We move loaded plastic pallets between packing and dispatch in our own halls, and hand trucks now hold up the line. We need a low driverless pallet truck with two forks that fetches, carries and sets down one pallet at a time on the floor.

1. Payload 1,000 kg, spread evenly over the pallet.
2. Pallets: 1,100 by 1,100 mm, on three lengthwise runners with no cross-boards beneath. Openings are 100 mm high, the middle runner is 180 mm wide, and the outer runners are at least 700 mm apart.
3. Lift the pallet at least 50 mm clear of the floor within 6 s, and hold it with the power off.
4. Turn round with a pallet in a 3.0 m aisle.
5. Truck at most 1,550 mm long, 760 mm wide and 500 mm high, aerials included; empty trucks wait under a conveyor.
6. At most 180 kg, for our service trolley.
7. At least 1 m/s laden, on dry, level indoor concrete. Floor joints have steps up to 4 mm, taken on the move.
8. Five hours' work at 200 W average, then charging by itself, empty, at our stations. Their two sprung contacts, 12 mm wide, sit one above the other, 22 mm apart, with their middle 95 mm above the floor. Docking is within 40 mm sideways.
9. Aisles are closed to people at first. We want ISO 3691-4 personnel detection so that we can open them later.
10. Staff must be able to push a dead, empty truck aside.
11. 200 trucks a year, at a making cost of €11,000 or less.
12. We are a small sheet-metal and machine-building firm. No single piece may need more than €3,000 of tooling, and two fitters do all assembly.

The designer's answer:

**Where the weight goes**

The pallet puts its centre about 550 mm behind whatever face it rests against. If all the wheels stood in a head 400 mm long, balancing 1,000 kg would take 1,000 × 550 / 400, about 1.4 t of ballast. The limit is 180 kg, so the load must stand on wheels at both ends: drive wheels in a short head, load wheels under the fork tips.

I measure y from the front face. The drive axle is at 155 mm, the heel face at 281.5 and the tips at 1,375. The forks reach 1,093.5 mm, just short of the pallet's far edge. With the load at y 831.5 and the rollers at 1,273, the two drive wheels carry 9.81 × (1,273 − 831.5) / 1,118 = 3.9 kN of payload. With the truck's share that is about 2.5 kN a wheel. The castors carry most with the forks up and the rollers swung forward, to y 1,193: about 3.4 kN each. I size them for 3.6 kN.

For the aisle, two separately driven wheels let the truck turn about the middle of its drive axle. The pallet's far corner then sweeps √(550² + 1,226.5²) = 1,344 mm, a 2.7 m circle. Fixed rollers, as on a hand truck, would scrub sideways 1.1 m from that centre. The motors' peak of 160 N m a wheel gives 0.93 kN m of turning moment, so any roller friction above about 0.13 would stall the turn. The load wheels must therefore swivel.

**Eighty millimetres under a low fork**

The fork's top is at 88 mm, which leaves 12 mm in the opening. The lift is 80 mm. A separate actuator at each tip would have to fit beside a castor under an 83 mm roof and stay in step with the head; it would also cost two more drives. I use one lift in the head and a linkage.

A link from the head holds down the front of a lever in each fork as the fork rises. The lever pulls a rod, and the rod swings a 120 mm rocker that pushes the castor down by the same 80 mm. Control links make each leg a parallelogram, so the swivel axis stays upright. At the start of the lift the rod pulls 3.6 × 120 / 31.9 = 13.5 kN. At its 13.7 mm relief that is 92 MPa in C45. Opposite threads at its ends level each fork in place. The levers return the castors' load to the head, so the lift rails mainly guide.

Each castor has two 60 by 45 mm rollers on a rocking axle, so they share the load at 1.8 kN each against a 450 kg rating. They are cast polyamide, which is louder than polyurethane. Between roller tops and roof there are 23 mm, and the carrier's arm gets 15.4 mm of that. It is a sand casting in 42CrMo4, quenched and tempered, because a plain cast steel would leave no margin at the notches.

The forks are 5 mm S355 channels, 188 mm wide and 63 high. About 400 mm behind the heel each bends under 3.14 × 0.573 − 4.49 × 0.675² / 2 = 0.78 kN m. That is about 73 MPa at the lower edges, even if the rod relieves nothing.

**A short head**

The screw lifts payload and fork frame, about 1,060 kg or 10.4 kN. A hydraulic cylinder would need a pump, a tank and a valve that never leaks down. A 25 by 5 ball screw needs 10,400 × 0.005 / (2π × 0.9) = 9.2 N m. A stock 400 W servo with a 15:1 gearbox gives 19 N m before losses, and its brake holds the load. Two belts join gearbox and screw, and either holds the load alone. At 16.5 mm/s the stroke takes 4.8 s.

Each drive wheel has a 750 W servo and a 25:1 wheel gearbox, 56 N m rated. At 120 rpm a 200 mm wheel runs at 1.26 m/s. Braking at 1.5 m/s² needs 1,150 × 1.5 × 0.1 / 2 = 86 N m a wheel.

Two driven wheels and two castors on a rigid frame would lose grip on an uneven floor, so the drive wheels are sprung. Each wheel's carrier slides on two 20 mm shafts under two springs of 98 N/mm. The 2.5 kN wheel load sinks the head about 10 mm, 5 mm short of the buffers. The price is ground clearance: the skirt's front edge drops from 20 to 9 mm.

Two 25.6 V, 25 Ah iron-phosphate packs stand at the front. A safety scanner, a safety controller and a sensor in each fork tip guard the truck. From full speed it stops in 1.26² / 3 + 1.26 × 0.125 = 0.69 m, within a 1.2 m field.

**Plates, welds and fits**

At 200 a year, with the tooling limit, nearly everything structural is laser-cut plate, bent or welded. The cost aim decides this too: motors, gearboxes, screw, rails and rollers are stock items, and the castor carrier's pattern is the only foundry tooling. The scanner's bezel is printed, so it needs no mould.

Welding pulls plates out of true. The rail seats and the screw housing's seat are therefore milled after the head frame is welded. The forks are welded to heel plates and screwed to a ground back plate, so their welds can't distort its seat. The screw's bearing housing floats 1 mm each way and is tightened with the forks at the top, where the nut has centred it.

The fitters put rails, screw and lift motor on the head, then push in the drive modules from the sides. Each fork's linkage is built outside, put in from below and screwed through the fork's roof. The fork frame goes onto the carriages, followed by belts, the links' upper pins, electrics, skirt, batteries, cover and deck. The scanner sits on its own dowelled bracket, so cover and deck come off without moving it. A flat 2.5 mm cable crosses the lift to each fork in a loop of 26 mm radius, with a plug at each end for replacement.

**Against the brief**

- Payload: to be tested with a proof load; the sums above leave margin. A load 50 mm off centre adds up to 1.2 kN to one castor.
- Pallet fit: met, with 12 mm above the forks, 17 mm each side of the middle runner and 55 mm at each outer one.
- Lift: met on geometry. The worst place is the heel, at 168 − 100 − 9 = 59 mm, which leaves 9 mm for bending. Time is 4.8 s, and the brake holds.
- Aisle: met on geometry, 2.7 m. Turning from rest with the castors crosswise needs an estimated 125 N m a wheel, to be tested.
- Size: met, 1,378 mm long over the front screw heads, 690 wide and 438 high.
- Mass: estimated at 150 kg, to be weighed.
- Speed: met, 1.26 m/s head first; forks first it is limited to 0.3 m/s.
- Joints: to be tested. Raising both castors 4 mm takes 27 J, and the laden truck has 52 J at 0.3 m/s. From rest the step needs 3.9 kN against 3.2 kN of peak drive, so a truck stopped against a joint must back off. Ramp feet must be eased for the low skirt.
- Running time: met, 1,280 Wh × 0.8 / 200 W = 5.1 h, with a fifth of the charge kept back for ageing.
- Charging: met when empty. The strips are 108 mm long with their middle at 95 mm, so a 12 mm contact may sit 54 − 6 = 48 mm off centre, against 40. Laden, the nose sinks 11 mm, and the lower contact could bridge the 5 mm between the strips, so the truck must never dock with a load. The safety controller must refuse to dock unless the lift's bottom switch shows the forks down, with any pallet on the floor. The switch is wired to it, but this lock has still to be set up and tried laden.
- ISO 3691-4: missed. Head first, nothing below the scanner's plane is seen, the tip sensors have no safety rating, and a scanner this low with the needed rating is unconfirmed. The aisles must stay closed. Opening them takes a certified PL d scanner in the nose, its plane under 200 mm to see a person lying down, and rated sensors that cover the pallet's whole width forks first and its sides in a turn; their room and cost must be worked out.
- Pushing a dead truck: not shown yet. While the packs give voltage, a key switch opens both wheel brakes, with the truck off and the stop button out. The push that it takes to turn the motors through their 25:1 gearboxes must be measured. If the packs have cut off, an outside 51.2 V battery feeds the key switch through the charging strips, with the main switch off so that the flat packs draw nothing. The power button, which stays latched on when a truck runs flat, must be off too: otherwise the brakes stay shut and the battery wakes the truck. The charging diode takes less than 1 V, which leaves 51.2 − 1 = 50 V, about what the packs give. The battery is to be supplied with the trucks. Its lead, to be fused at 10 A, is to end in a pad with two sprung contacts, which magnets hold on the steel frame round the strips. Battery, lead and pad aren't in the model yet. This is to be tested with the drivers dead. A drained truck whose nose is out of reach must be hoisted, which can't be done under the conveyor. That case stays open until the head has a second feed socket, in its side. The lift has no hand drive.
- Cost: not costed. Laser-cut plate, stock drives and a single lift motor serve it.
- Volume and tooling: the processes suit 200 a year; the casting pattern's price is not costed, and assembly by two fitters is still to be timed.

**What comes next**

1. Before release: add the feed socket in the head's side, then measure the push on a drained truck, with the outside battery on its strips and on that socket.
2. Before release: set up the docking lock and try it laden.
3. Before release: choose and fit the detection, so that the aisles can be opened later. The model that follows doesn't have it yet.
4. Before release: price the truck against €11,000 and the casting pattern against €3,000.

design.py (build123d, millimetres) builds the pieces and their assembly, and ends with product, the parts list, where each made piece names the folder of its shop programs. Its other words: bodies: what moves as one, the first standing still; joins: how the copies of a body hold; joints: a tree, each at 0 in the pose drawn; stops: copies that meet at the end of a range; loops: pins that close a linkage; couples: gears, screws, belts and cables; rolls: how it runs on the floor; springs: their two ends; cables: drawn only; order: each copy with the way it comes from, and how far; show: about six seconds of the product at work; along: threaded on before the wire is fixed; carries: the load of its use; yearly: how many are made in a year; spec: the ratings, loads, sizes and flows of such a product; drives: what moves each axis; tools: tool points with their payload; tolerances: datums, sizes and fits that matter, by piece. Part 1 of 5:

FILE: design.py
"""Low pallet AGV for 1,000 kg: two sprung drive wheels in the head, a ball-screw lift, and swivel castors on parallelogram legs under the fork tips.

x runs across, y from the front face toward the fork tips, z up. Plates that stand along the truck are drawn with their own x along y and their own y along z.
"""
import math

from build123d import *


# Cover and skirt
HEAD_HALF, HEAD_L = 345, 256
FRONT_HALF, FRONT_CHAMFER = 188, 55
REAR_HALF, REAR_SIDE = 308, 229  # where the rear chamfers end
REAR_OPEN, REAR_LOW = 116, 22  # half of the opening in which the lift carriages run, and the rear wall's lower edge
WHEEL_ARCH, LEVER_WAY, LEAD_WAY = (259, 302, 145), (45, 96), (22, 162)  # cut-outs of the rear wall
COVER_T, COVER_R = 1.5, 1.5
COVER_TOP, SHOULDER_DROP, COVER_LOW = 303, 6, 125
ARCH_Y, ARCH_Z = (168, 198), 215  # the cover's lower edge rises at the rear corners
NOTCH_X, NOTCH_Z, NOTCH_W = 168, 130, 6.5
COVER_GAP, NOTCH_SLEEVE = 2, 4  # between cover and skirt; the notches rest on sleeves
REAR_SCREW_X, REAR_SCREW_Z, REAR_SLOT = 265, 255, (8, 5)
HATCH_HALF, HATCH_Y, HATCH_EAR = 140, (28, 248), 20
BUTTON_Z, BUTTON_HOLE = 275, 19.2  # reset and power, in the rear chamfers
MAIN_AT, MAIN_WINDOW = (151, 277), (44, 24)  # in (y, z): the main switch lies behind a window in the right side
GRILLE_X, GRILLE_Y, GRILLE_SLOT = 208, 82, 4.5
GRILLE_RINGS = ((34, 8, 28), (24, 8, 22))  # radius, slots, degrees of each
GRILLE_DOTS = (13, 8)
GAUGE_X, GAUGE_Y, GAUGE_PITCH, GAUGE_LAMPS = -310, 58, 11, 5
GAUGE_EARS, GAUGE_EAR_T = [(-16, -14), (16, -14)], 3
SKIRT_T, SKIRT_R, SKIRT_LOW, SKIRT_TOP = 3, 3, 20, 137
WING_Y, WING_TOP = (110, 160), 222  # the skirt rises beside the wheels
WING_SCREWS_Y, WING_SCREW_Z = (205, 219), 188
LUG_T, LUG_W, LUG_L, LUG_HOLE = 4, 30, 28, 20
LUG_ALONG = 66  # of the chamfer
STRIP_L, STRIP_W, STRIP_T, STRIP_R, STRIP_Z, STRIP_PITCH, STRIP_SCREWS = 108, 17, 10, 4, 95, 22, 50  # charging contacts
INSULATOR, INSULATOR_SCREWS, STRIP_SEAT, STRIP_PLAY, STRIP_THREAD = (206, 56, 14), (188, 26), 4, 0.3, 6.2
CONTACT_FRAME = (216, 56, 1.5)
SLEEVE_D, SLEEVE_HOLE, WASHERS = 6, 6.2, {4: (4.3, 9, 0.8), 5: (5.3, 10, 1), 6: (6.4, 12, 1.6)}
LIGHT, LIGHT_Z, LIGHT_ALONG, LED_PITCH = (100, 11, 3), 114, 114, 16.7

# Deck and what stands on it
DECK_HALF, DECK_FRONT, DECK_T = 187, 2, 2
DECK_TOP = COVER_TOP + DECK_T
DECK_MIDDLE = (125, 130)
DECK_SCREWS = [(s * x, y) for s in (-1, 1) for x, y in (DECK_MIDDLE, (150, 16), (170, 236))]
POD_HALF, POD_NOSE, POD_FRONT, POD_SHOULDER, POD_H = 98, 62, 160, 198, 48
POD_TOP = DECK_TOP + POD_H
STOP_AT, PUCK_AT, PLUG_AT, AERIAL_X, AERIAL_Y = (-71, 221), (0, 235), (0, 194), 57, 179
AERIAL_LEAN, AERIAL_L = 13, 72
RELEASE_AT, SWITCH_HOLE, SWITCH_NOTCH = (219, 328), 22.3, (13, 3.2)  # the brake release's key switch, in the pod's right wall; IEC 60947-5-1 hole
HOOD_FRONT, HOOD_BROW, HOOD_CROWN, HOOD_HALF, HOOD_TOP, HOOD_DROP, HOOD_CORNER = 41, 5, 33, 55, 365, 15, 12
HOOD_T, HOOD_R, HOOD_TAB, HOOD_TAB_LOW, HOOD_SCREWS, HOOD_SCREW_Z = 3, 4.5, 60, 320, (36, 16), 336
SCANNER_Y, SCANNER_D, SCANNER_H, SCANNER_PCD = 78, 80, 48, 50
SCANNER_LAMP = (-15, 22, 5)  # angle, height, diameter
SCANNER_LEAD, SCANNER_PLUGS = 7, 14  # height of its cables above the deck, and their distance
BRACKET_T, BRACKET_LOW, BRACKET_REAR, BRACKET_PLAY = 3, 268, 143, 2  # the scanner's bracket stands free in the deck
BRACKET_Z, BRACKET_SCREWS, BRACKET_DOWELS, DOWEL = 282, 18, 44, (4, 10)
BEZEL_HALF, BEZEL_FRONT, BEZEL_CORNER, BEZEL_WALL, BEZEL_H = 62, 27, 24, 9, 10
BEZEL_SCREWS = [(s * (BEZEL_HALF - BEZEL_WALL / 2), y) for s in (-1, 1) for y in (70, 145)]

# Forks
FORK_X, FORK_W, FORK_TOP, FORK_LOW, FORK_T, FORK_R = 201, 188, 88, 25, 5, 7.5
TAPER_Y, TIP_Y, TIP_W = 1250, 1375, 102
CHANNEL_END, RELIEF = 1228, 3  # where the nose is welded on
FORK_UNDER = FORK_TOP - FORK_T
BLOCK_X = 63  # the screws in the forks' tops
ROCKER_SCREWS = (1090, 1185)
LEVER_SCREWS = (370, 465, 560)
LAMP_Y, LAMP_Z, LAMP, LAMP_SCREWS = 1150, 48, (84, 16, 10), 72
LAMP_WINDOW = (56, 8)
EYE_Z, EYE_SCREWS = 52, 26
JUNCTION_Y, JUNCTION = 860, (60, 30, 19)
LEAD_X, LEAD_Z, CLIP_Y = 166, 70, (610, 730)  # the forks' cables
LOOP_X, LOOP_Z, LOOP_T = 114, (42, 170), 2.5  # a plug-in flat cable crosses the lift, bent to ten times its thickness
ELBOW_STUB, ELBOW_OUT, PLUG_D, PLUG_L = 8, 8, 15, 42  # its M12 sockets and plugs, IEC 61076-2-101
FENCE, FENCE_T, FENCE_X, FENCE_Z, FENCE_HOLES = (20, 31, 130), 1.5, (110, 177), 190, [(12, -15), (12, 15)]  # a guide on each side of the loop
BACK_Y, BACK_T, BACK_TOP, BACK_SHOULDER, BACK_CROWN = 260, 12, 220, 165, 128  # BACK_Y is the ground face on the carriages
BACK_SEAT, BACK_WINDOW = (216, 0.5), (30, 84)
SHIELD_T, SHIELD_TOP = 3, 300
HEEL_T, HEEL_WAY, HEEL_SCREWS = 10, 104, [(x, z) for x in (-70, 70) for z in (40, 140)]
BACK_FRONT = BACK_Y - BACK_SEAT[1]
BACK_REAR = BACK_FRONT + BACK_T
FORK_ROOT = BACK_REAR + HEEL_T

# Linkage, in (y, z)
STROKE = 80
LEVER_AT, LEVER_ARM, LEVER_CRANK = (378, 30), (-136, 35), (12, 36)
ROCKER_AT, ROCKER_ARM, ROCKER_CRANK = (1015, 60), (120, 0), (0, -32)
CONTROL_STEP = (-50, -34)  # from the rocker to the control links
HANGER_AT = (237, 190)
HUB_D, HUB_L, SHAFT_D, SHAFT_BUSH, PIN_D, PIN_BUSH = 32, 110, 20, 23, 16, 18
RUN, BUSH_PRESS = 0.04, 0.05  # play of a shaft in its bush, and what a wrapped bush is over its H7 bore
SHAFT_GROOVE, PIN_GROOVE, AXLE_GROOVE, BORE_GROOVE = (19, 1.3), (15.2, 1.1), (16.2, 1.1), (49.5, 1.85)  # DIN 471 and DIN 472: diameter, width
SEAT_SHOULDER = 41  # behind a bearing of 47
CHEEK_T, CHEEK_GAP, ARM_T, ARM_X, HUB_RING, PIN_RING = 8, 21, 12, 43, 22, 14
BLOCK_T, BLOCK_END, BLOCK_TAIL = 15, 15, 11
EYE_W, EYE_R, EYE_TAIL, ROD_FLATS, ROD_THREAD, ROD_IN = 20, 13, 44, 18, 16, 20
ROD_PITCH, ROD_END, ROD_RELIEF_R, ROD_NUT = 1.5, (34, 6, 13.7), 2, (24, 8)  # ROD_END: the thread's length, and its relief's width and diameter
STOP_BAR = (150, 16, 8)

# Castors
# At 1,000 kg each carries 3.6 kN, which its rocking axle shares between two rollers, 185 kg each.
# The swivel bearing's static safety is 7 at rest, 4 against a step of 2 and 3 against one of 5.
CARRIER_W, CARRIER_LOW, CARRIER_HEEL, CARRIER_DISC, CARRIER_BLEND, CARRIER_ROOT = 83, 16, 28, 140, 10, 3
SWIVEL_Y, TRAIL, SWIVEL_BEARING, SWIVEL_Z, SWIVEL_SHOULDERS = 113, 25, (70, 100, 13), 66, (78, 90)
SWIVEL_PLAY, SWIVEL_NIP = 0.02, 0.1  # the spigot is g6; both seats are shallower than the bearing, so that ring and cap clamp it
FLANGE_T, SWIVEL_RING, RING_PCD, CAP_PCD, FLANGE_SCREWS, FLANGE_THREAD = 2.5, 118, 107, 60, 8, 7
SWIVEL_TOP = SWIVEL_Z + SWIVEL_BEARING[2]
CARRIER_TOP = SWIVEL_TOP + FLANGE_T  # 1.5 under the fork: the lift meets its own stop first
ROLLER_D, ROLLER_W, ROLLER_GAP, ROLLER_CROWN, ROLLER_EDGE, ROLLER_BEARING, ROLLER_PRESS = 60, 45, 36, 300, 3, (17, 35, 10), 0.09
AXLE_BOSS, AXLE_COLLAR, AXLE_PLAY, ROCK = (28, 30), 22, 0.02, 3.5  # it rocks by ROCK degrees each way: one roller 5 over the other
YOKE_W, YOKE_LOW, YOKE_TOP, YOKE_DISC_T, YOKE_R = 28, 16, 62, 3.5, 5
YOKE_L = CHEEK_GAP + 2 * CHEEK_T
YOKE_ROOF = ROLLER_D / 2 + AXLE_BOSS[0] / 2 / math.cos(math.radians(ROCK)) + YOKE_W / 2 * math.tan(math.radians(ROCK))  # the axle's stop

# Head frame
BASE_LOW, BASE_T = 20, 8
BASE_TOP = BASE_LOW + BASE_T
BULK_Y, BULK_T, BULK_HALF, BULK_TOP, BULK_STEP = 209, 12, 222, 296, 200
BULK_SLOT, BULK_SILL, BULK_SILL_R, BULK_WAY, BULK_LEDGE = 34, 70, 10, 49, (92, 228)  # the slot in which the ball nut runs; its lower ledge is the lift's bottom stop
BASE_REAR, BASE_BAY = 253, (112, 219)  # the base plate is cut back under the rails
HOIST_X, HOIST_THREAD, FIXTURE_HOLES = 125, (8, 16), [(x, z) for x in (-140, 140) for z in (100, 240)]
FRONT_POST_Y, FRONT_POST_W = 38, 60
BULK_REAR = BULK_Y + BULK_T
LOOP_Y = (BULK_REAR + BACK_FRONT) / 2
SIDE_X, SIDE_FRONT, SIDE_LEG, SIDE_BEAM = 202, 66, 40, 164
LIMIT_Z, LIMIT_OUT, LIMIT_REAR = 214, 260, 236
LIMIT_TOP = LIMIT_Z + BASE_T
TRAY_T, TRAY_X, TRAY_Y, TRAY_SCREWS = 3, (205, 331), (60, 245), ((215, 85), (215, 195))
TRAY_TOP = LIMIT_TOP + TRAY_T
TRAY_CORNER = (15, 11)  # cut off to clear the cover's rear chamfer

# Drive
WHEEL_D, WHEEL_W, WHEEL_X, WHEEL_Y, RIM_D = 200, 50, 290, 155, 150
WHEEL_Z, TYRE_PRESS = WHEEL_D / 2, 0.09  # a press-on tyre's band is sold about 0.35 under its rim; less is drawn
WEB_X, RIM_IN, WHEEL_PILOT, WHEEL_PCD = 303, 130, 31.5, 50
SLIDER_X, SLIDER = 243, (160, 104, 34)
GUIDE_PITCH, GUIDE_D, GUIDE_FOOT = 124, 20, 16
GUIDE_L = LIMIT_TOP - BASE_TOP - 0.3
DROOP, BUMP, COLLAR_D, COLLAR_BORE = 2, 15, 30, GUIDE_D - RUN - 0.09  # the travel counts from where the empty truck stands
BUFFER_D, BUFFER_H, BUFFER_STUD, POST_THREAD, POST_SPIGOT = 30, 15, (8, 10), 12, (7.8, 4)
GEAR_D, GEAR_FLANGE, GEAR_FLANGE_T, GEAR_SCREWS, GEAR_IN = 80, 86, 10, 70, 196
MOTOR_W, MOTOR_L, MOTOR_PILOT, MOTOR_PCD, MOTOR_SHAFT = 80, 158, 70, 90, 19
SPRING_D, SPRING_WIRE, SPRING_COILS, SPRING_FREE = 36, 6, 5, 64.5  # two carry a laden wheel clear of its buffer
SPRING_L = LIMIT_Z - WHEEL_Z - SLIDER[1] / 2
POST_H = SPRING_L - BUMP - BUFFER_H

# Lift
RAIL_X, RAIL_Y, RAIL_LOW, RAIL_L, RAIL_W, RAIL_H, RAIL_PITCH, RAIL_SINK = 80, 220, 35, 260, 23, 22, 60, 9
RAIL_HOLES = [RAIL_LOW + RAIL_L / 2 + k * RAIL_PITCH for k in range(-2, 3)]
CARRIAGE_Z, CARRIAGE_L, CARRIAGE_W, CARRIAGE_HOLES, CARRIAGE_THREAD = (78, 168), 84, 48, 35, 8
SCREW_Y, SCREW_D, LEAD, SCREW_LOW, SCREW_SHOULDER = 210, 25, 5, 76, 227
NUT_D, NUT_FLAT, NUT_PCD, NUT_ANGLES = 40, 24, 51, (0, 45, 135, 180, 225, 315)
NUT_THREADS = (12, 17.5)  # depth of M6 and of M10
NUT_BLOCK_W, NUT_BLOCK_FRONT, NUT_BLOCK_Z, NUT_BLOCK_SCREWS = 66, 183, (94, 141), (34, 24)
NUT_WINGS, NUT_WINGS_Y, NUT_WINGS_R, STOP_X = 92, 200, 9, 40
LIFT_DOWEL, LIFT_DOWEL_HOLE = (12, 24), 14  # carries the lift's 10.4 kN from the back plate to the nut housing, at 92 MPa
THRUST_BEARING, HOUSING_D, HOUSING_LOW, HOUSING_FLANGE, HOUSING_FLANGE_T, HOUSING_PCD, HOUSING_ANGLES = (20, 47, 14), 57, 223, 90, 6, 78, (22, 158, 202, 338)
HOUSING_SLOT, HOUSING_HOLE = 60, 8  # the housing floats 1 each way: the nut, run to the top on the rails, centres it, and only then is it screwed tight
LIFT_PLATE_Z, LIFT_PLATE_T, LIFT_PLATE_HALF, LIFT_PLATE_NOSE, LIFT_PLATE_Y = 248, 10, 54, 38, (50, 130, 180, 252)
LIFT_PLATE_TOP = LIFT_PLATE_Z + LIFT_PLATE_T
HOUSING_Z, HOUSING_SEAT, HOUSING_SEAT_R = LIFT_PLATE_TOP - 2, 94, 8  # milled square to the rails after welding
TEETH, BELT_PITCH, BELT_TEETH, BELT_W, PULLEY_Z, PULLEY_HUB, PULLEY_L = 40, 5, 90, 12, 264, 6, 35
BELT_CENTRES = (BELT_TEETH - TEETH) * BELT_PITCH / 2
LIFT_MOTOR_Y = SCREW_Y - BELT_CENTRES
LIFT_GEAR_L, LIFT_MOTOR_L, LIFT_MOTOR_W, LIFT_GEAR_PCD, LIFT_GEAR_PILOT, TENSION, TENSION_SLOT = 82, 128, 60, 70, 50, 3, 6
SWITCHES, SWITCH_SCREWS, PALLET_EYE_Z = ((44, 50), (116, 276)), 14, 48

# Electrics
BATTERY_X, BATTERY_Y, BATTERY = 125, 67, (146, 90, 239)
STRAP_T, STRAP_Y, STRAP_W, STRAP_FOOT = 2, 35, 25, 20
BATTERY_STOP, BATTERY_PLAY, BATTERY_PAD, PAD_SQUEEZE = (60, 10, 8), 0.3, (120, STRAP_W, 6), 2
STRAP_H = BATTERY[2] + BATTERY_PAD[2] - PAD_SQUEEZE
UNIT_X, UNIT_Z, UNIT_PITCH, UNIT_W, UNIT_DEEP = (105, 143, 181), 225, 122, 34, 52
BRANCH_X, BRANCH_W, BRANCH_DEEP, FUSES_AT = -71, 30, 42, (129, 278)  # the drivers' fuses, and the main fuse block
CONVERTER_Z, CONVERTER, CONVERTER_PITCH = 200, (60, 128, 28), 116
CONTACTOR_AT, CONTACTOR, CONTACTOR_PITCH = (294, 72), (40, 58), 50
DIODE_AT, DIODE, DIODE_PITCH = (239, 74), (38, 25, 12), 30  # SOT-227
SAFETY, SAFETY_PLUGS, PRECHARGE = (45, 99, 115), 18, (17.5, 90, 60)  # the safety controller's case, the pitch of its plugs, and the relay beside it
SAFETY_AT = (BULK_Y - SAFETY[0] / 2, 209)  # in (y, z): clear of the drive motor when the carrier presses into its buffer
DIN_RAIL, DIN_RAIL_Y, DIN_SCREWS, END_CLAMP = (70, 35, 7.5), 172, 25, (8, 44, 30)  # EN 60715 TH 35
MAIN, MAIN_SCREWS, MAIN_THREAD, MAIN_STUDS, MAIN_WELL, MAIN_THROW = (63.5, 19, 47), 52.4, 6.5, (49, 16), (34, 17, 8), 16  # the main switch, a panel circuit breaker
MAIN_X, MAIN_FLANGE, MAIN_CUTOUT = 338, (80, 14), (35, 19)  # the tray's flange that carries it: outer face, width and rise over the switch's middle
UNDER_MAIN = MAIN_AT[1] - 13  # the height at which the contactor's leads pass under it
COMPUTER_AT, COMPUTER, COMPUTER_SCREWS = (-276, 147), (100, 130, 42), [(x, y) for x in (6, -38) for y in (-72, 72)]
BOARD_AT, BOARD, BOARD_LIFT = (272, 166), (104, 136, 1.6), 10
BOARD_SCREWS = [(x, y) for x in (-47, 47) for y in (-63, 0, 63)]
SOCKET_X, SOCKET_PITCH = 36, 16
SOCKET_ROWS = (("supply", "bus", "pallet sensor", "safety", "top switch", "bottom switch", "left fork"), ("fan", "right light", "left light", "gauge", "status light", "watchdog", "right fork"))
SOCKETS = {name: (x, (k - 3) * SOCKET_PITCH) for x, row in zip((-SOCKET_X, SOCKET_X), SOCKET_ROWS) for k, name in enumerate(row)}
VENT_PCD, VENT_ANGLES, VENT_GAP = 101, (-90, 0, 90), 3

CLEAR = {3: 3.4, 4: 4.5, 5: 5.5, 6: 6.6, 8: 9, 10: 11}
PITCH = {3: 0.5, 4: 0.7, 5: 0.8, 6: 1, 8: 1.25, 10: 1.5}
CLINCH = {3: 4.2, 4: 5.4}  # holes for self-clinching nuts
SINK = 2.24  # head of a countersunk screw, in diameters
SIDES = (-1, 1)
LOW = (Align.CENTER, Align.CENTER, Align.MIN)
HIGH = (Align.CENTER, Align.CENTER, Align.MAX)
CUT = Mode.SUBTRACT
SLOPE = math.degrees(math.atan2(SHOULDER_DROP, HEAD_HALF - FRONT_HALF))
FACET = math.degrees(math.atan2(FRONT_CHAMFER, HEAD_HALF - FRONT_HALF))
SKIRT_FRONT = COVER_T + COVER_GAP
SKIRT_HALF = HEAD_HALF - SKIRT_FRONT


def plus(*points):
    return tuple(map(sum, zip(*points)))


def polar(r, angle):
    return r * math.cos(math.radians(angle)), r * math.sin(math.radians(angle))


def grid(a, b):
    return [(i * a / 2, j * b / 2) for i in SIDES for j in SIDES]


def both(half):
    """An outline's right half, with its mirror image before it."""
    return [(-x, y) for x, y in reversed(half)] + list(half)


LEVER_TIP, LEVER_PIN = plus(LEVER_AT, LEVER_ARM), plus(LEVER_AT, LEVER_CRANK)
TRUNNION, ROCKER_PIN = plus(ROCKER_AT, ROCKER_ARM), plus(ROCKER_AT, ROCKER_CRANK)
CONTROL_AT, CONTROL_TIP = plus(ROCKER_AT, CONTROL_STEP), plus(TRUNNION, CONTROL_STEP)
CASTOR_Y = TRUNNION[0] + SWIVEL_Y
LINK_L, ROD_CENTRES = math.dist(LEVER_TIP, HANGER_AT), math.dist(LEVER_PIN, ROCKER_PIN)
ROD_L = round(ROD_CENTRES - 2 * (EYE_TAIL - ROD_IN))
COVER_PLAN = both([(FRONT_HALF, 0), (HEAD_HALF, FRONT_CHAMFER), (HEAD_HALF, REAR_SIDE), (REAR_HALF, HEAD_L), (REAR_OPEN, HEAD_L)])
SKIRT_PLAN = both([(FRONT_HALF - 1, SKIRT_FRONT), (SKIRT_HALF, SKIRT_FRONT + (SKIRT_HALF - FRONT_HALF + 1) * math.tan(math.radians(FACET))), (SKIRT_HALF, REAR_SIDE)])
POD_PLAN = both([(POD_NOSE, POD_FRONT), (POD_HALF, POD_SHOULDER), (POD_HALF, HEAD_L - DECK_T)])
NOSE_PLAN = both([(TIP_W / 2, TIP_Y - TAPER_Y), (FORK_W / 2, 0), (FORK_W / 2, CHANNEL_END - TAPER_Y)])[::-1]


def inset(line, t):
    """The polyline that runs t to the left of line."""
    normals = [((a[1] - b[1]) / math.dist(a, b), (b[0] - a[0]) / math.dist(a, b)) for a, b in zip(line, line[1:])]
    pairs = zip([normals[0], *normals], [*normals, normals[-1]])
    return [tuple(p[i] + t * (m[i] + n[i]) / (1 + m[0] * n[0] + m[1] * n[1]) for i in (0, 1)) for p, (m, n) in zip(line, pairs)]


def bent(line, t, r):
    """Section of a strip that lies t thick to the left of line, bent with the inside radius r."""
    inner = inset(line, t)
    with BuildSketch(mode=Mode.PRIVATE) as section:
        Polygon(*line, *inner[::-1], align=None)
        for a, b, c, q in zip(line, line[1:], line[2:], inner[1:]):
            left = (b[0] - a[0]) * (c[1] - b[1]) > (b[1] - a[1]) * (c[0] - b[0])
            fillet(section.vertices().sort_by_distance((*b, 0))[0], r + t if left else r)
            fillet(section.vertices().sort_by_distance((*q, 0))[0], r if left else r + t)
    return section.sketch


def hull(*circles):
    """The outline round circles (x, y, radius) that are given anticlockwise."""
    pairs = list(zip(circles, circles[1:] + circles[:1]))
    normals = [math.degrees(math.atan2(b[1] - a[1], b[0] - a[0]) - math.acos((a[2] - b[2]) / math.dist(a[:2], b[:2]))) for a, b in pairs]
    with BuildSketch(mode=Mode.PRIVATE) as outline:
        with BuildLine():
            for (a, b), n, following in zip(pairs, normals, normals[1:] + normals[:1]):
                Line(plus(a[:2], polar(a[2], n)), plus(b[:2], polar(b[2], n)))
                CenterArc(b[:2], b[2], n, (following - n) % 360)
        make_face()
    return outline.sketch


def turned(profile):
    """A solid of revolution about z, from points (radius, z)."""
    with BuildPart(mode=Mode.PRIVATE) as body:
        with BuildSketch(Plane.XZ):
            Polygon(*profile, align=None)
        revolve(axis=Axis.Z)
    return body.part


def holes(d, places):
    """Circles of diameter d, for a sketch."""
    return Sketch([Pos(x, y) * Face(Wire.make_circle(d / 2)) for x, y in places])


def ring(bore, outside, width):
    return turned([(bore / 2, 0), (outside / 2, 0), (outside / 2, width), (bore / 2, width)])


def facing(point, way, x=None):
    """A place whose z points along way."""
    return Location(Plane(point, x_dir=x, z_dir=way))


def facet(side, along, inward=0, z=0):
    """A place on one of the skirt's chamfers: y points into the head."""
    return Pos(side * (FRONT_HALF - 1), SKIRT_FRONT, z) * Rot(0, 0, side * FACET) * Pos(side * along, inward)


def shoulder(side, x, y):
    """A place on the underside of a sloping shoulder: x points outward."""
    return Pos(side * FRONT_HALF, y, COVER_TOP) * Rot(0, 0, 90 - 90 * side) * Rot(0, SLOPE, 0) * Pos(x - FRONT_HALF, 0, -COVER_T)


LUGS = [Pos(0, SKIRT_FRONT + SKIRT_T, BASE_TOP), *(facet(s, LUG_ALONG, SKIRT_T, BASE_TOP) for s in SIDES)]
STRAP_HOLE = BATTERY[0] / 2 + STRAP_FOOT - 7
GUIDES = [WHEEL_Y + s * GUIDE_PITCH / 2 for s in SIDES]
NUT_SCREWS = [(x, sum(NUT_BLOCK_Z) / 2 + z) for x, z in grid(*NUT_BLOCK_SCREWS)]
CARRIAGE_SCREWS = [(s * RAIL_X + i, z + j) for s in SIDES for z in CARRIAGE_Z for i, j in grid(CARRIAGE_HOLES, CARRIAGE_HOLES)]
UNIT_SCREWS = [(x, UNIT_Z + k * UNIT_PITCH / 2) for x in (*(-x for x in UNIT_X), BRANCH_X) for k in SIDES] + [plus(FUSES_AT, (k * UNIT_PITCH / 2, 0)) for k in SIDES]
CONVERTER_SCREWS = [(0, CONVERTER_Z + k * CONVERTER_PITCH / 2) for k in SIDES]
DIODE_SCREWS, CONTACTOR_SCREWS = ([plus(place, (k * pitch / 2, 0)) for k in SIDES] for place, pitch in ((DIODE_AT, DIODE_PITCH), (CONTACTOR_AT, CONTACTOR_PITCH)))
DIN_HOLES = [(DIN_RAIL_Y + k * DIN_SCREWS / 2, SAFETY_AT[1]) for k in SIDES]
BRACKET_HOLES, DOWEL_HOLES = ([(k * pitch / 2, BRACKET_Z) for k in SIDES] for pitch in (BRACKET_SCREWS, BRACKET_DOWELS))
SCANNER_HOLES = [polar(SCANNER_PCD / 2, 90 + 120 * k) for k in range(3)]
SWITCH_HOLES = [(x, z + k * SWITCH_SCREWS / 2) for x, z in SWITCHES for k in SIDES]
PALLET_EYE_HOLES = [(k * EYE_SCREWS / 2, PALLET_EYE_Z) for k in SIDES]
VENT_STUDS = [shoulder(s, GRILLE_X, GRILLE_Y) * Pos(polar(VENT_PCD / 2, a)) for s in SIDES for a in VENT_ANGLES]
GAUGE_PLACE = shoulder(-1, -GAUGE_X, GAUGE_Y) * Rot(0, 0, -FACET)
GAUGE_STUDS = [GAUGE_PLACE * Pos(p) for p in GAUGE_EARS]
LIGHT_LEADS = [facet(s, LIGHT_ALONG - LIGHT[0] / 2 + 8, 0, LIGHT_Z) for s in SIDES]
STATUS_AT = (0, POD_FRONT + 8)
LIFT_DOWEL_Z = sum(NUT_BLOCK_Z) / 2
RING_HOLES, CAP_HOLES = ([polar(pcd / 2, 360 * (k + 0.5) / FLANGE_SCREWS) for k in range(FLANGE_SCREWS)] for pcd in (RING_PCD, CAP_PCD))
MAIN_HOLES = [(k * MAIN_SCREWS / 2, 0) for k in SIDES]
FENCES = [Pos(s * x, BULK_REAR, FENCE_Z) * Rot(0, 90 + 90 * s * k, 0) for k, x in zip(SIDES, FENCE_X) for s in SIDES]
FENCE_SCREWS = [tuple((p * Pos(x, 0, z)).position)[::2] for p in FENCES for x, z in FENCE_HOLES]
RESET, BUTTON = (facing((s * (HEAD_HALF + REAR_HALF) / 2, (REAR_SIDE + HEAD_L) / 2, BUTTON_Z), (s * (HEAD_L - REAR_SIDE), HEAD_HALF - REAR_HALF, 0), (0, 0, 1)) for s in SIDES)


# Cover, deck and skirt

def grilles():
    with BuildSketch(mode=Mode.PRIVATE) as grille:
        for radius, count, sweep in GRILLE_RINGS:
            for k in range(count):
                SlotArc(CenterArc((0, 0), radius, (k + 0.5) * 360 / count - sweep / 2, sweep), GRILLE_SLOT)
        with PolarLocations(*GRILLE_DOTS, 180 / GRILLE_DOTS[1]):
            Circle(GRILLE_SLOT / 2)
    return Sketch([Pos(s * GRILLE_X, GRILLE_Y) * f for s in SIDES for f in grille.faces()])


def roof(past=10):
    """The top of the cover, seen from the front."""
    return both([(FRONT_HALF, COVER_TOP), (HEAD_HALF + past, COVER_TOP - SHOULDER_DROP - past * math.tan(math.radians(SLOPE)))])[::-1]


def make_cover_wall():
    with BuildPart() as wall:
        with BuildSketch(Plane.XY.offset(COVER_LOW)):
            add(bent(COVER_PLAN, COVER_T, COVER_R))
        extrude(amount=COVER_TOP - COVER_LOW)
        with BuildSketch(Plane.XZ):  # the top edge follows the shoulders
            under = inset(roof(), COVER_T)
            Polygon(*under[::-1], (under[0][0], COVER_TOP + 5), (under[-1][0], COVER_TOP + 5), align=None)
        extrude(amount=2 * HEAD_L, both=True, mode=CUT)
        with BuildSketch(Plane.YZ):
            Polygon((ARCH_Y[0], COVER_LOW), (HEAD_L + 5, COVER_LOW), (HEAD_L + 5, ARCH_Z), (ARCH_Y[1], ARCH_Z), align=None)
        extrude(amount=2 * HEAD_HALF, both=True, mode=CUT)
        with BuildSketch(Plane.XZ.offset(-HEAD_L)) as rear:  # a smooth wall wherever the back plate's edges pass; its cut-outs drop over lever and cable
            (arch_in, arch_out, arch_top), lever, lead_in, lead_out = WHEEL_ARCH, FORK_X + LEVER_WAY[0] / 2, LEAD_X - LEAD_WAY[0] / 2, LEAD_X + LEAD_WAY[0] / 2
            Polygon((REAR_OPEN, ARCH_Z), (REAR_OPEN, REAR_LOW), (lead_in, REAR_LOW), (lead_in, LEAD_WAY[1]), (lead_out, LEAD_WAY[1]), (lead_out, LEVER_WAY[1]), (lever, LEVER_WAY[1]), (lever, REAR_LOW),
                    (arch_in, REAR_LOW), (arch_in, arch_top), (arch_out, arch_top), (arch_out, ARCH_Z), align=None)
            fillet(rear.vertices().filter_by_position(Axis.Y, REAR_LOW, LEAD_WAY[1]), 4)
            mirror(about=Plane.YZ)
        extrude(amount=COVER_T)
        with BuildSketch(Plane.YZ.offset(HEAD_HALF)):
            with Locations(MAIN_AT):
                RectangleRounded(*MAIN_WINDOW, 5)
        extrude(amount=-COVER_T, mode=CUT)
        with Locations(RESET, BUTTON):
            Hole(BUTTON_HOLE / 2, COVER_T)
        with BuildSketch(Plane.XZ):  # notches that drop over the front screws' sleeves
            with Locations(*[(s * NOTCH_X, COVER_LOW) for s in SIDES]):
                SlotOverall(2 * (NOTCH_Z - COVER_LOW) + NOTCH_W, NOTCH_W, rotation=90)
        extrude(amount=-COVER_T, mode=CUT)
        with BuildSketch(Plane.XZ.offset(-HEAD_L)):
            with Locations(*[(s * REAR_SCREW_X, REAR_SCREW_Z) for s in SIDES]):
                SlotOverall(*REAR_SLOT)
        extrude(amount=COVER_T, mode=CUT)
    return wall.part


def make_cover_top():
    with BuildPart() as top:
        with BuildSketch(Plane.XZ):
            add(bent(roof(), COVER_T, COVER_R))
        extrude(amount=-HEAD_L)
        with BuildSketch() as plan:
            Polygon(*COVER_PLAN[1:-1], align=None)
            fillet(plan.vertices(), COVER_R + COVER_T)
            with Locations((0, sum(HATCH_Y) / 2)):
                RectangleRounded(2 * HATCH_HALF, HATCH_Y[1] - HATCH_Y[0], 10, mode=CUT)
            with Locations(*[(s * HATCH_HALF, DECK_MIDDLE[1]) for s in SIDES]):
                SlotCenterToCenter(2 * (HATCH_HALF - DECK_MIDDLE[0]), HATCH_EAR)
            add(grilles(), mode=CUT)
            add(holes(CLINCH[3], DECK_SCREWS), mode=CUT)
        extrude(amount=COVER_TOP + 1, mode=Mode.INTERSECT)
        with Locations(*VENT_STUDS, *GAUGE_STUDS):
            Cylinder(2, 4 * COVER_T, mode=CUT)
        with Locations(GAUGE_PLACE):
            with GridLocations(GAUGE_PITCH, 0, GAUGE_LAMPS, 1):
                Cylinder(3.25, 4 * COVER_T, mode=CUT)
    return top.part


def make_deck():
    with BuildPart() as deck:
        with BuildSketch():
            with Locations((0, (DECK_FRONT + HEAD_L) / 2)):
                RectangleRounded(2 * DECK_HALF, HEAD_L - DECK_FRONT, 1)
            add(grilles(), mode=CUT)
            with Locations((0, 207)):  # the pod's wires pass here
                RectangleRounded(2 * POD_HALF - 16, 78, 38, mode=CUT)
            with Locations(STOP_AT):
                RectangleRounded(38, 50, 6, mode=CUT)
            add(holes(CLEAR[3], BEZEL_SCREWS), mode=CUT)
            with Locations((0, SCANNER_Y)):
                Circle(SCANNER_D / 2 + BRACKET_PLAY, mode=CUT)
            with Locations((0, (FRONT_POST_Y - BRACKET_T + BRACKET_REAR) / 2)):
                RectangleRounded(FRONT_POST_W + 2 * BRACKET_PLAY, BRACKET_REAR - FRONT_POST_Y + BRACKET_T + 2 * BRACKET_PLAY, BRACKET_PLAY, mode=CUT)
        extrude(amount=DECK_T)
        with Locations(*[(x, y, DECK_T) for x, y in DECK_SCREWS]):
            CounterSinkHole(CLEAR[3] / 2, SINK * 1.5, counter_sink_angle=90)
    return deck.part


def make_pod_wall():
    with BuildPart() as wall:
        with BuildSketch():
            add(bent(POD_PLAN, DECK_T, DECK_T))
        extrude(amount=POD_H - DECK_T)
        fillet(wall.edges().filter_by(Axis.X).group_by(Axis.Y)[-1].group_by(Axis.Z)[-1], DECK_T + 0.5)
        with BuildSketch(Plane.XZ.offset(-POD_FRONT)):
            add(holes(CLINCH[4], [(x, HOOD_SCREW_Z - DECK_TOP + z) for x, z in grid(*HOOD_SCREWS)]))
            add(holes(8, [(s * SCANNER_PLUGS / 2, SCANNER_LEAD) for s in SIDES]))
        extrude(amount=-DECK_T, mode=CUT)
        with BuildSketch(Plane.YZ.offset(POD_HALF)):
            with Locations(plus(RELEASE_AT, (0, -DECK_TOP))):
                Circle(SWITCH_HOLE / 2)
                Rectangle(*SWITCH_NOTCH, align=(Align.MIN, Align.CENTER))
        extrude(amount=-DECK_T, mode=CUT)
    return wall.part


def make_pod_top():
    with BuildPart() as top:
        with BuildSketch(Plane.YZ):
            add(bent([(HEAD_L, 0), (HEAD_L, POD_H), (POD_FRONT, POD_H)], DECK_T, DECK_T))
        extrude(amount=POD_HALF, both=True)
        with BuildSketch() as plan:
            Polygon(*POD_PLAN[1:-1], (POD_HALF, HEAD_L + 10), (-POD_HALF, HEAD_L + 10), align=None)
            fillet(plan.vertices(), 2 * DECK_T)
        extrude(amount=POD_H, mode=Mode.INTERSECT)
        with BuildSketch(Plane.XY.offset(POD_H)):
            add(holes(SWITCH_HOLE, [STOP_AT]))
            add(holes(6.5, [(-AERIAL_X, AERIAL_Y), (AERIAL_X, AERIAL_Y), PLUG_AT, STATUS_AT]))
            add(holes(12.5, [PUCK_AT]))
        extrude(amount=-DECK_T, mode=CUT)
    return top.part


def make_scanner_hood():
    droop = math.degrees(math.atan2(HOOD_DROP, HOOD_HALF - HOOD_CROWN))
    wing, rear = math.hypot(HOOD_DROP, HOOD_HALF - HOOD_CROWN), POD_FRONT - 2 * HOOD_T - HOOD_R
    with BuildPart() as hood:
        with BuildSketch(Plane.XZ.offset(-HOOD_FRONT)):
            add(bent(both([(HOOD_CROWN, 0), (HOOD_HALF, -HOOD_DROP)])[::-1], HOOD_T, HOOD_R))
        extrude(amount=HOOD_FRONT - rear)
        for s in SIDES:
            with BuildSketch(Pos(s * HOOD_CROWN, HOOD_FRONT) * Rot(0, s * droop, 0)):
                Polygon(*[(HOOD_T * s, 0), (wing * s, 0), (wing * s, HOOD_CORNER)][::s], align=None)
            extrude(amount=HOOD_T + 1, both=True, mode=CUT)
        with BuildSketch():  # the crown's front edge is bowed
            with BuildLine():
                brow = ThreePointArc((HOOD_T - HOOD_CROWN, HOOD_FRONT), (0, HOOD_FRONT - HOOD_BROW), (HOOD_CROWN - HOOD_T, HOOD_FRONT))
                Line(brow @ 1, brow @ 0)
            make_face()
        extrude(amount=HOOD_T, dir=(0, 0, -1))
        with BuildSketch(Plane.YZ):  # the tab that carries it
            add(bent([(POD_FRONT, HOOD_TAB_LOW - HOOD_TOP), (POD_FRONT, 0), (rear, 0)], HOOD_T, HOOD_R))
        extrude(amount=HOOD_TAB / 2, both=True)
        with BuildSketch(Plane.XZ.offset(-POD_FRONT)):
            add(holes(CLEAR[4], [(x, HOOD_SCREW_Z - HOOD_TOP + z) for x, z in grid(*HOOD_SCREWS)]))
        extrude(amount=HOOD_T, mode=CUT)
    return hood.part


def make_scanner_bracket():
    """Carries the scanner from the frame, so that deck and cover come off without moving it."""
    front = FRONT_POST_Y - BRACKET_T
    with BuildPart() as bracket:
        with BuildSketch(Plane.YZ):
            add(bent([(BRACKET_REAR, DECK_TOP), (front, DECK_TOP), (front, BRACKET_LOW)], BRACKET_T, BRACKET_T))
        extrude(amount=FRONT_POST_W / 2, both=True)
        with BuildSketch(Plane.XZ.offset(-FRONT_POST_Y)):
            add(holes(CLEAR[5], BRACKET_HOLES))
            add(holes(DOWEL[0], DOWEL_HOLES))
        extrude(amount=BRACKET_T, mode=CUT)
        with Locations(*[facing((x, SCANNER_Y + y, DECK_TOP - BRACKET_T), (0, 0, -1)) for x, y in SCANNER_HOLES]):
            CounterSinkHole(CLEAR[3] / 2, SINK * 1.5, BRACKET_T, 90)
    return bracket.part


def make_scanner_bezel():
    line = both([(BEZEL_HALF - BEZEL_CORNER, BEZEL_FRONT), (BEZEL_HALF, BEZEL_FRONT + BEZEL_CORNER), (BEZEL_HALF, POD_FRONT - 0.5)])
    with BuildPart() as bezel:
        with BuildSketch():
            add(bent(line, BEZEL_WALL, 12))
        extrude(amount=BEZEL_H)
        chamfer([e for e in bezel.edges().group_by(Axis.Z)[-1] if e.center().Y < POD_FRONT - 1], 2)
        with Locations(*BEZEL_SCREWS):
            Cylinder(1.1, BEZEL_H - 1.5, align=LOW, mode=CUT)
    return bezel.part


def contact_window():
    with BuildSketch(mode=Mode.PRIVATE) as window:
        RectangleRounded(STRIP_L + 6, STRIP_PITCH + STRIP_W + 6, STRIP_R + 3)
        add(holes(CLEAR[5], grid(*INSULATOR_SCREWS)))
    return window.sketch


def make_contact_frame():
    with BuildPart() as frame:
        with BuildSketch():
            RectangleRounded(*CONTACT_FRAME[:2], 3)
            add(contact_window(), mode=CUT)
        extrude(amount=CONTACT_FRAME[2])
    return frame.part


def make_skirt():
    with BuildPart() as skirt:
        with BuildSketch(Plane.XY.offset(SKIRT_LOW)):
            add(bent(SKIRT_PLAN, SKIRT_T, SKIRT_R))
        extrude(amount=WING_TOP - SKIRT_LOW)
        with BuildSketch(Plane.YZ):
            Polygon((0, SKIRT_TOP), (WING_Y[0], SKIRT_TOP), (WING_Y[1], WING_TOP), (0, WING_TOP), align=None)
            add(holes(CLEAR[4], [(y, WING_SCREW_Z) for y in WING_SCREWS_Y]))
        extrude(amount=HEAD_HALF, both=True, mode=CUT)
        with BuildSketch(Plane.XZ):
            with Locations((0, STRIP_Z)):
                add(contact_window())
            add(holes(CLINCH[4], [(s * NOTCH_X, NOTCH_Z) for s in SIDES]))
        extrude(amount=-SKIRT_FRONT - SKIRT_T, mode=CUT)
        with Locations(*LIGHT_LEADS):  # for the corner lights' leads
            Cylinder(3, 4 * SKIRT_T, rotation=(90, 0, 0), mode=CUT)
    return skirt.part


def make_skirt_lug():
    with BuildPart() as lug:
        with BuildSketch() as outline:
            Rectangle(LUG_W, LUG_L, align=(Align.CENTER, Align.MIN))
            fillet(outline.vertices().group_by(Axis.Y)[-1], 8)
            add(holes(CLEAR[6] + 1, [(0, LUG_HOLE)]), mode=CUT)
        extrude(amount=LUG_T)
    return lug.part


def make_contact_insulator():
    with BuildPart() as block:
        Box(*INSULATOR, align=HIGH)
        with BuildSketch():
            with GridLocations(0, STRIP_PITCH, 1, 2):
                RectangleRounded(STRIP_L + STRIP_PLAY, STRIP_W + STRIP_PLAY, STRIP_R)
        extrude(amount=-STRIP_SEAT, mode=CUT)
        with GridLocations(STRIP_SCREWS, STRIP_PITCH, 2, 2):
            Hole(SLEEVE_HOLE / 2)
        with GridLocations(*INSULATOR_SCREWS, 2, 2):
            Hole(2.5)
    return block.part


def make_contact_strip():
    with BuildPart() as strip:
        with BuildSketch():
            RectangleRounded(STRIP_L, STRIP_W, STRIP_R)
        extrude(amount=STRIP_T)
        with GridLocations(STRIP_SCREWS, 0, 2, 1):
            Cylinder(2, STRIP_THREAD, align=LOW, mode=CUT)
    return strip.part


# Head frame, one weldment

def make_base_plate():
    inside = inset(SKIRT_PLAN, SKIRT_T + 0.5)
    bay = WHEEL_Y - 83  # the wheels come in from the sides
    with BuildPart() as plate:
        with BuildSketch() as outline:
            Polygon(*both([*inside[3:5], (inside[4][0], bay), (LIMIT_OUT + 1, bay), (LIMIT_OUT + 1, BASE_REAR), (BASE_BAY[0], BASE_REAR), BASE_BAY]), align=None)
            fillet(outline.vertices(), 4)
            with Locations((0, LIFT_MOTOR_Y + 6)):  # the lift motor goes in from below
                RectangleRounded(LIFT_MOTOR_W + 4, LIFT_MOTOR_W + 20, 5, mode=CUT)
            add(holes(GUIDE_FOOT, [(s * SLIDER_X, y) for s in SIDES for y in GUIDES]), mode=CUT)
            add(holes(6, [tuple((lug * Pos(0, LUG_HOLE)).position)[:2] for lug in LUGS]), mode=CUT)
            add(holes(5, [(s * BATTERY_X + k * STRAP_HOLE, STRAP_Y) for s in SIDES for k in SIDES]), mode=CUT)
        extrude(amount=BASE_T)
    return plate.part

def make_bulkhead():
    """Carries the lift's rails behind and the electrical units in front; its rear face is z = 0."""
    half = [(BULK_HALF, BASE_TOP), (BULK_HALF, LIMIT_TOP), (BULK_STEP, LIMIT_TOP), (BULK_STEP, BULK_TOP), (LIFT_PLATE_HALF + 0.5, BULK_TOP),
            (LIFT_PLATE_HALF + 0.5, LIFT_PLATE_Z), (BULK_SLOT, LIFT_PLATE_Z), (BULK_SLOT, BULK_LEDGE[1]), (BULK_WAY, BULK_LEDGE[1]), (BULK_WAY, BULK_LEDGE[0]), (BULK_SLOT, BULK_LEDGE[0]), (BULK_SLOT, BULK_SILL)]
    with BuildPart() as plate:
        with BuildSketch() as outline:
            Polygon(*both(half), align=None)
            fillet(outline.vertices().group_by(Axis.Y)[-1], 5)
            fillet([v for v in outline.vertices() if v.Y == BULK_SILL], BULK_SILL_R)
            fillet([v for v in outline.vertices() if abs(v.X) == BULK_WAY], 3)
            add(holes(CLEAR[6], FIXTURE_HOLES), mode=CUT)
            add(holes(6, [(s * RAIL_X, z) for s in SIDES for z in RAIL_HOLES]), mode=CUT)
            add(holes(4, UNIT_SCREWS + FENCE_SCREWS), mode=CUT)
            add(holes(3, SWITCH_HOLES), mode=CUT)
            add(holes(CLEAR[3], PALLET_EYE_HOLES), mode=CUT)
            add(holes(12, [(s * LOOP_X, LOOP_Z[0]) for s in SIDES]), mode=CUT)  # M12 x 1.5, for the loops' sockets
        extrude(amount=BULK_T)
        with Locations(*[(s * (RAIL_X + 0.5), BULK_TOP / 2) for s in SIDES]):  # rail seats, with the shoulder on the inner side
            Box(RAIL_W + 1, BULK_TOP + 2, BULK_REAR - RAIL_Y, align=LOW, mode=CUT)
        with Locations(*[(s * HOIST_X, BULK_TOP, BULK_T / 2) for s in SIDES]):  # for DIN 580 eye bolts, under the deck; a third sling goes round the forks
            Cylinder(HOIST_THREAD[0] / 2, HOIST_THREAD[1], rotation=(90, 0, 0), align=LOW, mode=CUT)
    return plate.part


def make_side_frame():
    with BuildPart() as frame:
        with BuildSketch() as outline:
            Polygon((SIDE_FRONT, BASE_TOP), (SIDE_FRONT + SIDE_LEG, BASE_TOP), (SIDE_FRONT + SIDE_LEG, SIDE_BEAM), (BULK_Y, SIDE_BEAM), (BULK_Y, LIMIT_Z), (SIDE_FRONT, LIMIT_Z), align=None)
            fillet(outline.vertices().sort_by_distance((SIDE_FRONT + SIDE_LEG, SIDE_BEAM, 0))[0], 10)
            add(holes(4, DIN_HOLES), mode=CUT)
        extrude(amount=BASE_T)
    return frame.part


def make_front_post():
    """Props the lift plate, and carries the scanner's bracket and the converter."""
    with BuildPart() as post:
        with BuildSketch() as outline:
            Polygon(*both([(FRONT_POST_W / 2, BASE_TOP), (FRONT_POST_W / 2, BULK_TOP)]), align=None)
            fillet(outline.vertices().group_by(Axis.Y)[-1], 3)
            add(holes(4, CONVERTER_SCREWS), mode=CUT)
            add(holes(5, BRACKET_HOLES), mode=CUT)
            add(holes(DOWEL[0], DOWEL_HOLES), mode=CUT)
            add(holes(10, [(0, PULLEY_Z + PULLEY_HUB / 2)]), mode=CUT)  # the key reaches the pulley's set screw here
        extrude(amount=BASE_T)
    return post.part


def make_limit_plate():
    with BuildPart() as plate:
        with BuildSketch() as outline:
            Polygon((SIDE_X, SIDE_FRONT), (LIMIT_OUT, SIDE_FRONT), (LIMIT_OUT, LIMIT_REAR), (BULK_HALF + 3, LIMIT_REAR), (BULK_HALF + 3, BULK_Y), (SIDE_X, BULK_Y), align=None)
            fillet(outline.vertices().group_by(Axis.X)[-1], 6)
            add(holes(GUIDE_D, [(SLIDER_X, y) for y in GUIDES]), mode=CUT)
            add(holes(POST_SPIGOT[0] + 0.2, [(SLIDER_X, WHEEL_Y)]), mode=CUT)
            add(holes(5, TRAY_SCREWS), mode=CUT)
            add(holes(4, DIODE_SCREWS), mode=CUT)
        extrude(amount=BASE_T / 2, both=True)
    return plate.part


def make_buffer_post():
    """Stands under the limit plate and carries the short buffer that ends the wheel's travel."""
    with BuildPart() as post:
        Cylinder(BUFFER_D / 2, POST_H, align=LOW)
        Cylinder(POST_SPIGOT[0] / 2, POST_SPIGOT[1], align=HIGH)
        with Locations((0, 0, POST_H)):
            Cylinder(BUFFER_STUD[0] / 2, POST_THREAD, align=HIGH, mode=CUT)
    return post.part


def make_lift_plate():
    with BuildPart() as plate:
        with BuildSketch() as outline:
            Polygon(*both(list(zip((LIFT_PLATE_NOSE, LIFT_PLATE_NOSE, LIFT_PLATE_HALF, LIFT_PLATE_HALF), LIFT_PLATE_Y))), align=None)
            fillet(outline.vertices(), 6)
            with Locations((0, FRONT_POST_Y + BASE_T)):  # its tongue meets the front post
                Rectangle(FRONT_POST_W - 12, 10, align=(Align.CENTER, Align.MIN))
            with Locations((0, SCREW_Y + 25)):  # open to the rear, for the screw's housing
                SlotCenterToCenter(50, HOUSING_SLOT, rotation=90, mode=CUT)
            add(holes(6, [plus((0, SCREW_Y), polar(HOUSING_PCD / 2, a)) for a in HOUSING_ANGLES]), mode=CUT)
            with Locations((0, LIFT_MOTOR_Y)):  # slots, for tightening the belt
                SlotCenterToCenter(TENSION, LIFT_GEAR_PILOT + 0.5, rotation=90, mode=CUT)
                with PolarLocations(LIFT_GEAR_PCD / 2, 4, 45, rotate=False):
                    SlotCenterToCenter(TENSION, TENSION_SLOT, rotation=90, mode=CUT)
        extrude(amount=LIFT_PLATE_T)
        with BuildSketch(Plane.XY.offset(LIFT_PLATE_T)):  # the housing's seat
            with Locations((0, SCREW_Y - HOUSING_SEAT / 2)):
                RectangleRounded(HOUSING_SEAT, 2 * HOUSING_SEAT, HOUSING_SEAT_R, align=(Align.CENTER, Align.MIN))
        extrude(amount=HOUSING_Z - LIFT_PLATE_TOP, mode=CUT)
    return plate.part


def make_link_lug():
    reach = HANGER_AT[0] - BULK_REAR
    with BuildPart() as lug:
        with BuildSketch():
            add(hull((0, 0, 15), (1 - reach, 18, 1), (1 - reach, -18, 1)))
            Circle(PIN_D / 2, mode=CUT)
        extrude(amount=CHEEK_T / 2, both=True)
    return lug.part


def make_loop_guide():
    """Keeps a fork's cable loop off the carriages or the link; its foot lies on y = 0."""
    foot, deep, length = FENCE
    with BuildPart() as guide:
        with BuildSketch():
            add(bent([(0, deep), (0, 0), (foot, 0)], FENCE_T, FENCE_T))
        extrude(amount=length / 2, both=True)
        fillet(guide.edges().filter_by(Axis.X).group_by(Axis.Y)[-1], 5)
        with BuildSketch(Plane.XZ):
            add(holes(CLEAR[4], FENCE_HOLES))
        extrude(amount=-FENCE_T, mode=CUT)
    return guide.part


def make_battery_stop():
    with BuildPart() as bar:
        Box(*BATTERY_STOP, align=LOW)
    return bar.part


def make_battery_pad():
    """At its free thickness; the strap squeezes it by a third."""
    with BuildPart() as pad:
        with BuildSketch():
            RectangleRounded(*BATTERY_PAD[:2], 5)
        extrude(amount=BATTERY_PAD[2])
    return pad.part


def make_battery_strap():
    half, high, end = BATTERY[0] / 2 + BATTERY_PLAY, STRAP_H, BATTERY[0] / 2 + STRAP_FOOT
    with BuildPart() as strap:
        with BuildSketch(Plane.XZ):
            add(bent([(-end, 0), (-half, 0), (-half, high), (half, high), (half, 0), (end, 0)], STRAP_T, STRAP_T))
        extrude(amount=STRAP_W / 2, both=True)
        with GridLocations(2 * STRAP_HOLE, 0, 2, 1):
            Cylinder(CLEAR[5] / 2, STRAP_T, align=LOW, mode=CUT)
    return strap.part


def tray(*patterns):
    """The right-hand tray, with holes for what it carries."""
    outer, rear = SKIRT_HALF - SKIRT_T, HEAD_L - COVER_T
    with BuildPart() as sheet:
        with BuildSketch():
            Polygon((TRAY_X[0], TRAY_Y[0]), (TRAY_X[1], TRAY_Y[0]), (TRAY_X[1], TRAY_Y[1] - TRAY_CORNER[1]), (TRAY_X[1] - TRAY_CORNER[0], TRAY_Y[1]), (TRAY_X[0], TRAY_Y[1]), align=None)
            add(holes(CLEAR[5], TRAY_SCREWS), mode=CUT)
            for d, places in patterns:
                add(holes(d, places), mode=CUT)
        extrude(amount=TRAY_T)
        with BuildSketch(Plane.XZ.offset(-sum(WING_SCREWS_Y) / 2)):  # tab for the skirt
            add(bent([(outer, WING_SCREW_Z - LIMIT_TOP - 10), (outer, TRAY_T), (TRAY_X[1], TRAY_T)], TRAY_T, TRAY_T))
        extrude(amount=16, both=True)
        with BuildSketch(Plane.YZ.offset(REAR_SCREW_X)):  # tab for the cover
            add(bent([(TRAY_Y[1], 0), (rear, 0), (rear, REAR_SCREW_Z - LIMIT_TOP + 10)], TRAY_T, TRAY_T))
        extrude(amount=25, both=True)
        with BuildSketch(Plane.YZ.offset(outer)):
            add(holes(CLINCH[4], [(y, WING_SCREW_Z - LIMIT_TOP) for y in WING_SCREWS_Y]))
        extrude(amount=-TRAY_T, mode=CUT)
        with BuildSketch(Plane.XZ.offset(-rear)):
            add(holes(CLINCH[4], [(REAR_SCREW_X, REAR_SCREW_Z - LIMIT_TOP)]))
        extrude(amount=TRAY_T, mode=CUT)
    return sheet.part


def make_board_tray():
    plain = tray((4.2, [plus(BOARD_AT, p) for p in BOARD_SCREWS]), (CLINCH[4], CONTACTOR_SCREWS), (CLEAR[4], DIODE_SCREWS))
    y, z = plus(MAIN_AT, (0, -LIMIT_TOP))
    with BuildPart() as sheet:
        add(plain)
        with BuildSketch(Plane.XZ.offset(-y)):  # flange for the main switch
            add(bent([(TRAY_X[1], 0), (MAIN_X, 0), (MAIN_X, z + MAIN_FLANGE[1])], TRAY_T, TRAY_T))
        extrude(amount=MAIN_FLANGE[0] / 2, both=True)
        fillet(sheet.edges().filter_by(Axis.X).group_by(Axis.Z)[-1], 5)
        with BuildSketch(Plane.YZ.offset(MAIN_X)):
            with Locations((y, z)):
                RectangleRounded(*MAIN_CUTOUT, 1)
                add(holes(CLEAR[3], MAIN_HOLES))
        extrude(amount=-TRAY_T, mode=CUT)
    return sheet.part


def make_computer_tray():
    return mirror(tray((CLINCH[4], [(-COMPUTER_AT[0] - x, COMPUTER_AT[1] + y) for x, y in COMPUTER_SCREWS])), Plane.YZ)


def make_control_board():
    with BuildPart() as board:
        with BuildSketch():
            Rectangle(*BOARD[:2])
            add(holes(3.2, BOARD_SCREWS), mode=CUT)
        extrude(amount=BOARD[2])
    return board.part


# Drive modules

def make_wheel_carrier():
    """z along the axle, outward; y up."""
    with BuildPart() as block:
        Box(*SLIDER)
        Cylinder(GEAR_D / 2, SLIDER[2], mode=CUT)
        with GridLocations(GUIDE_PITCH, 0, 2, 1):
            Cylinder(SHAFT_BUSH / 2, SLIDER[1], rotation=(90, 0, 0), mode=CUT)
        with Locations((0, 0, SLIDER[2] / 2)):
            with GridLocations(GEAR_SCREWS, GEAR_SCREWS, 2, 2):
                CounterBoreHole(CLEAR[6] / 2, 5.5, 7)
        chamfer([e for e in block.edges().filter_by(GeomType.CIRCLE) if e.radius > 10], 0.5)
    return block.part


def make_wheel_hub():
    """z = 0 is the face that lies on the gearbox's flange."""
    inner, outer, r = WHEEL_X - WHEEL_W / 2 - WEB_X, WHEEL_X + WHEEL_W / 2 - WEB_X, RIM_D / 2
    with BuildPart() as hub:
        add(turned([(WHEEL_PILOT / 2, 0.5), (WHEEL_PILOT / 2 + 0.5, 0), (RIM_IN / 2, 0), (RIM_IN / 2, inner), (r - 1, inner), (r, inner + 1), (r, outer - 1), (r - 1, outer), (WHEEL_PILOT / 2, outer)]))
        with PolarLocations(WHEEL_PCD / 2, 6):
            Hole(CLEAR[6] / 2)
    return hub.part
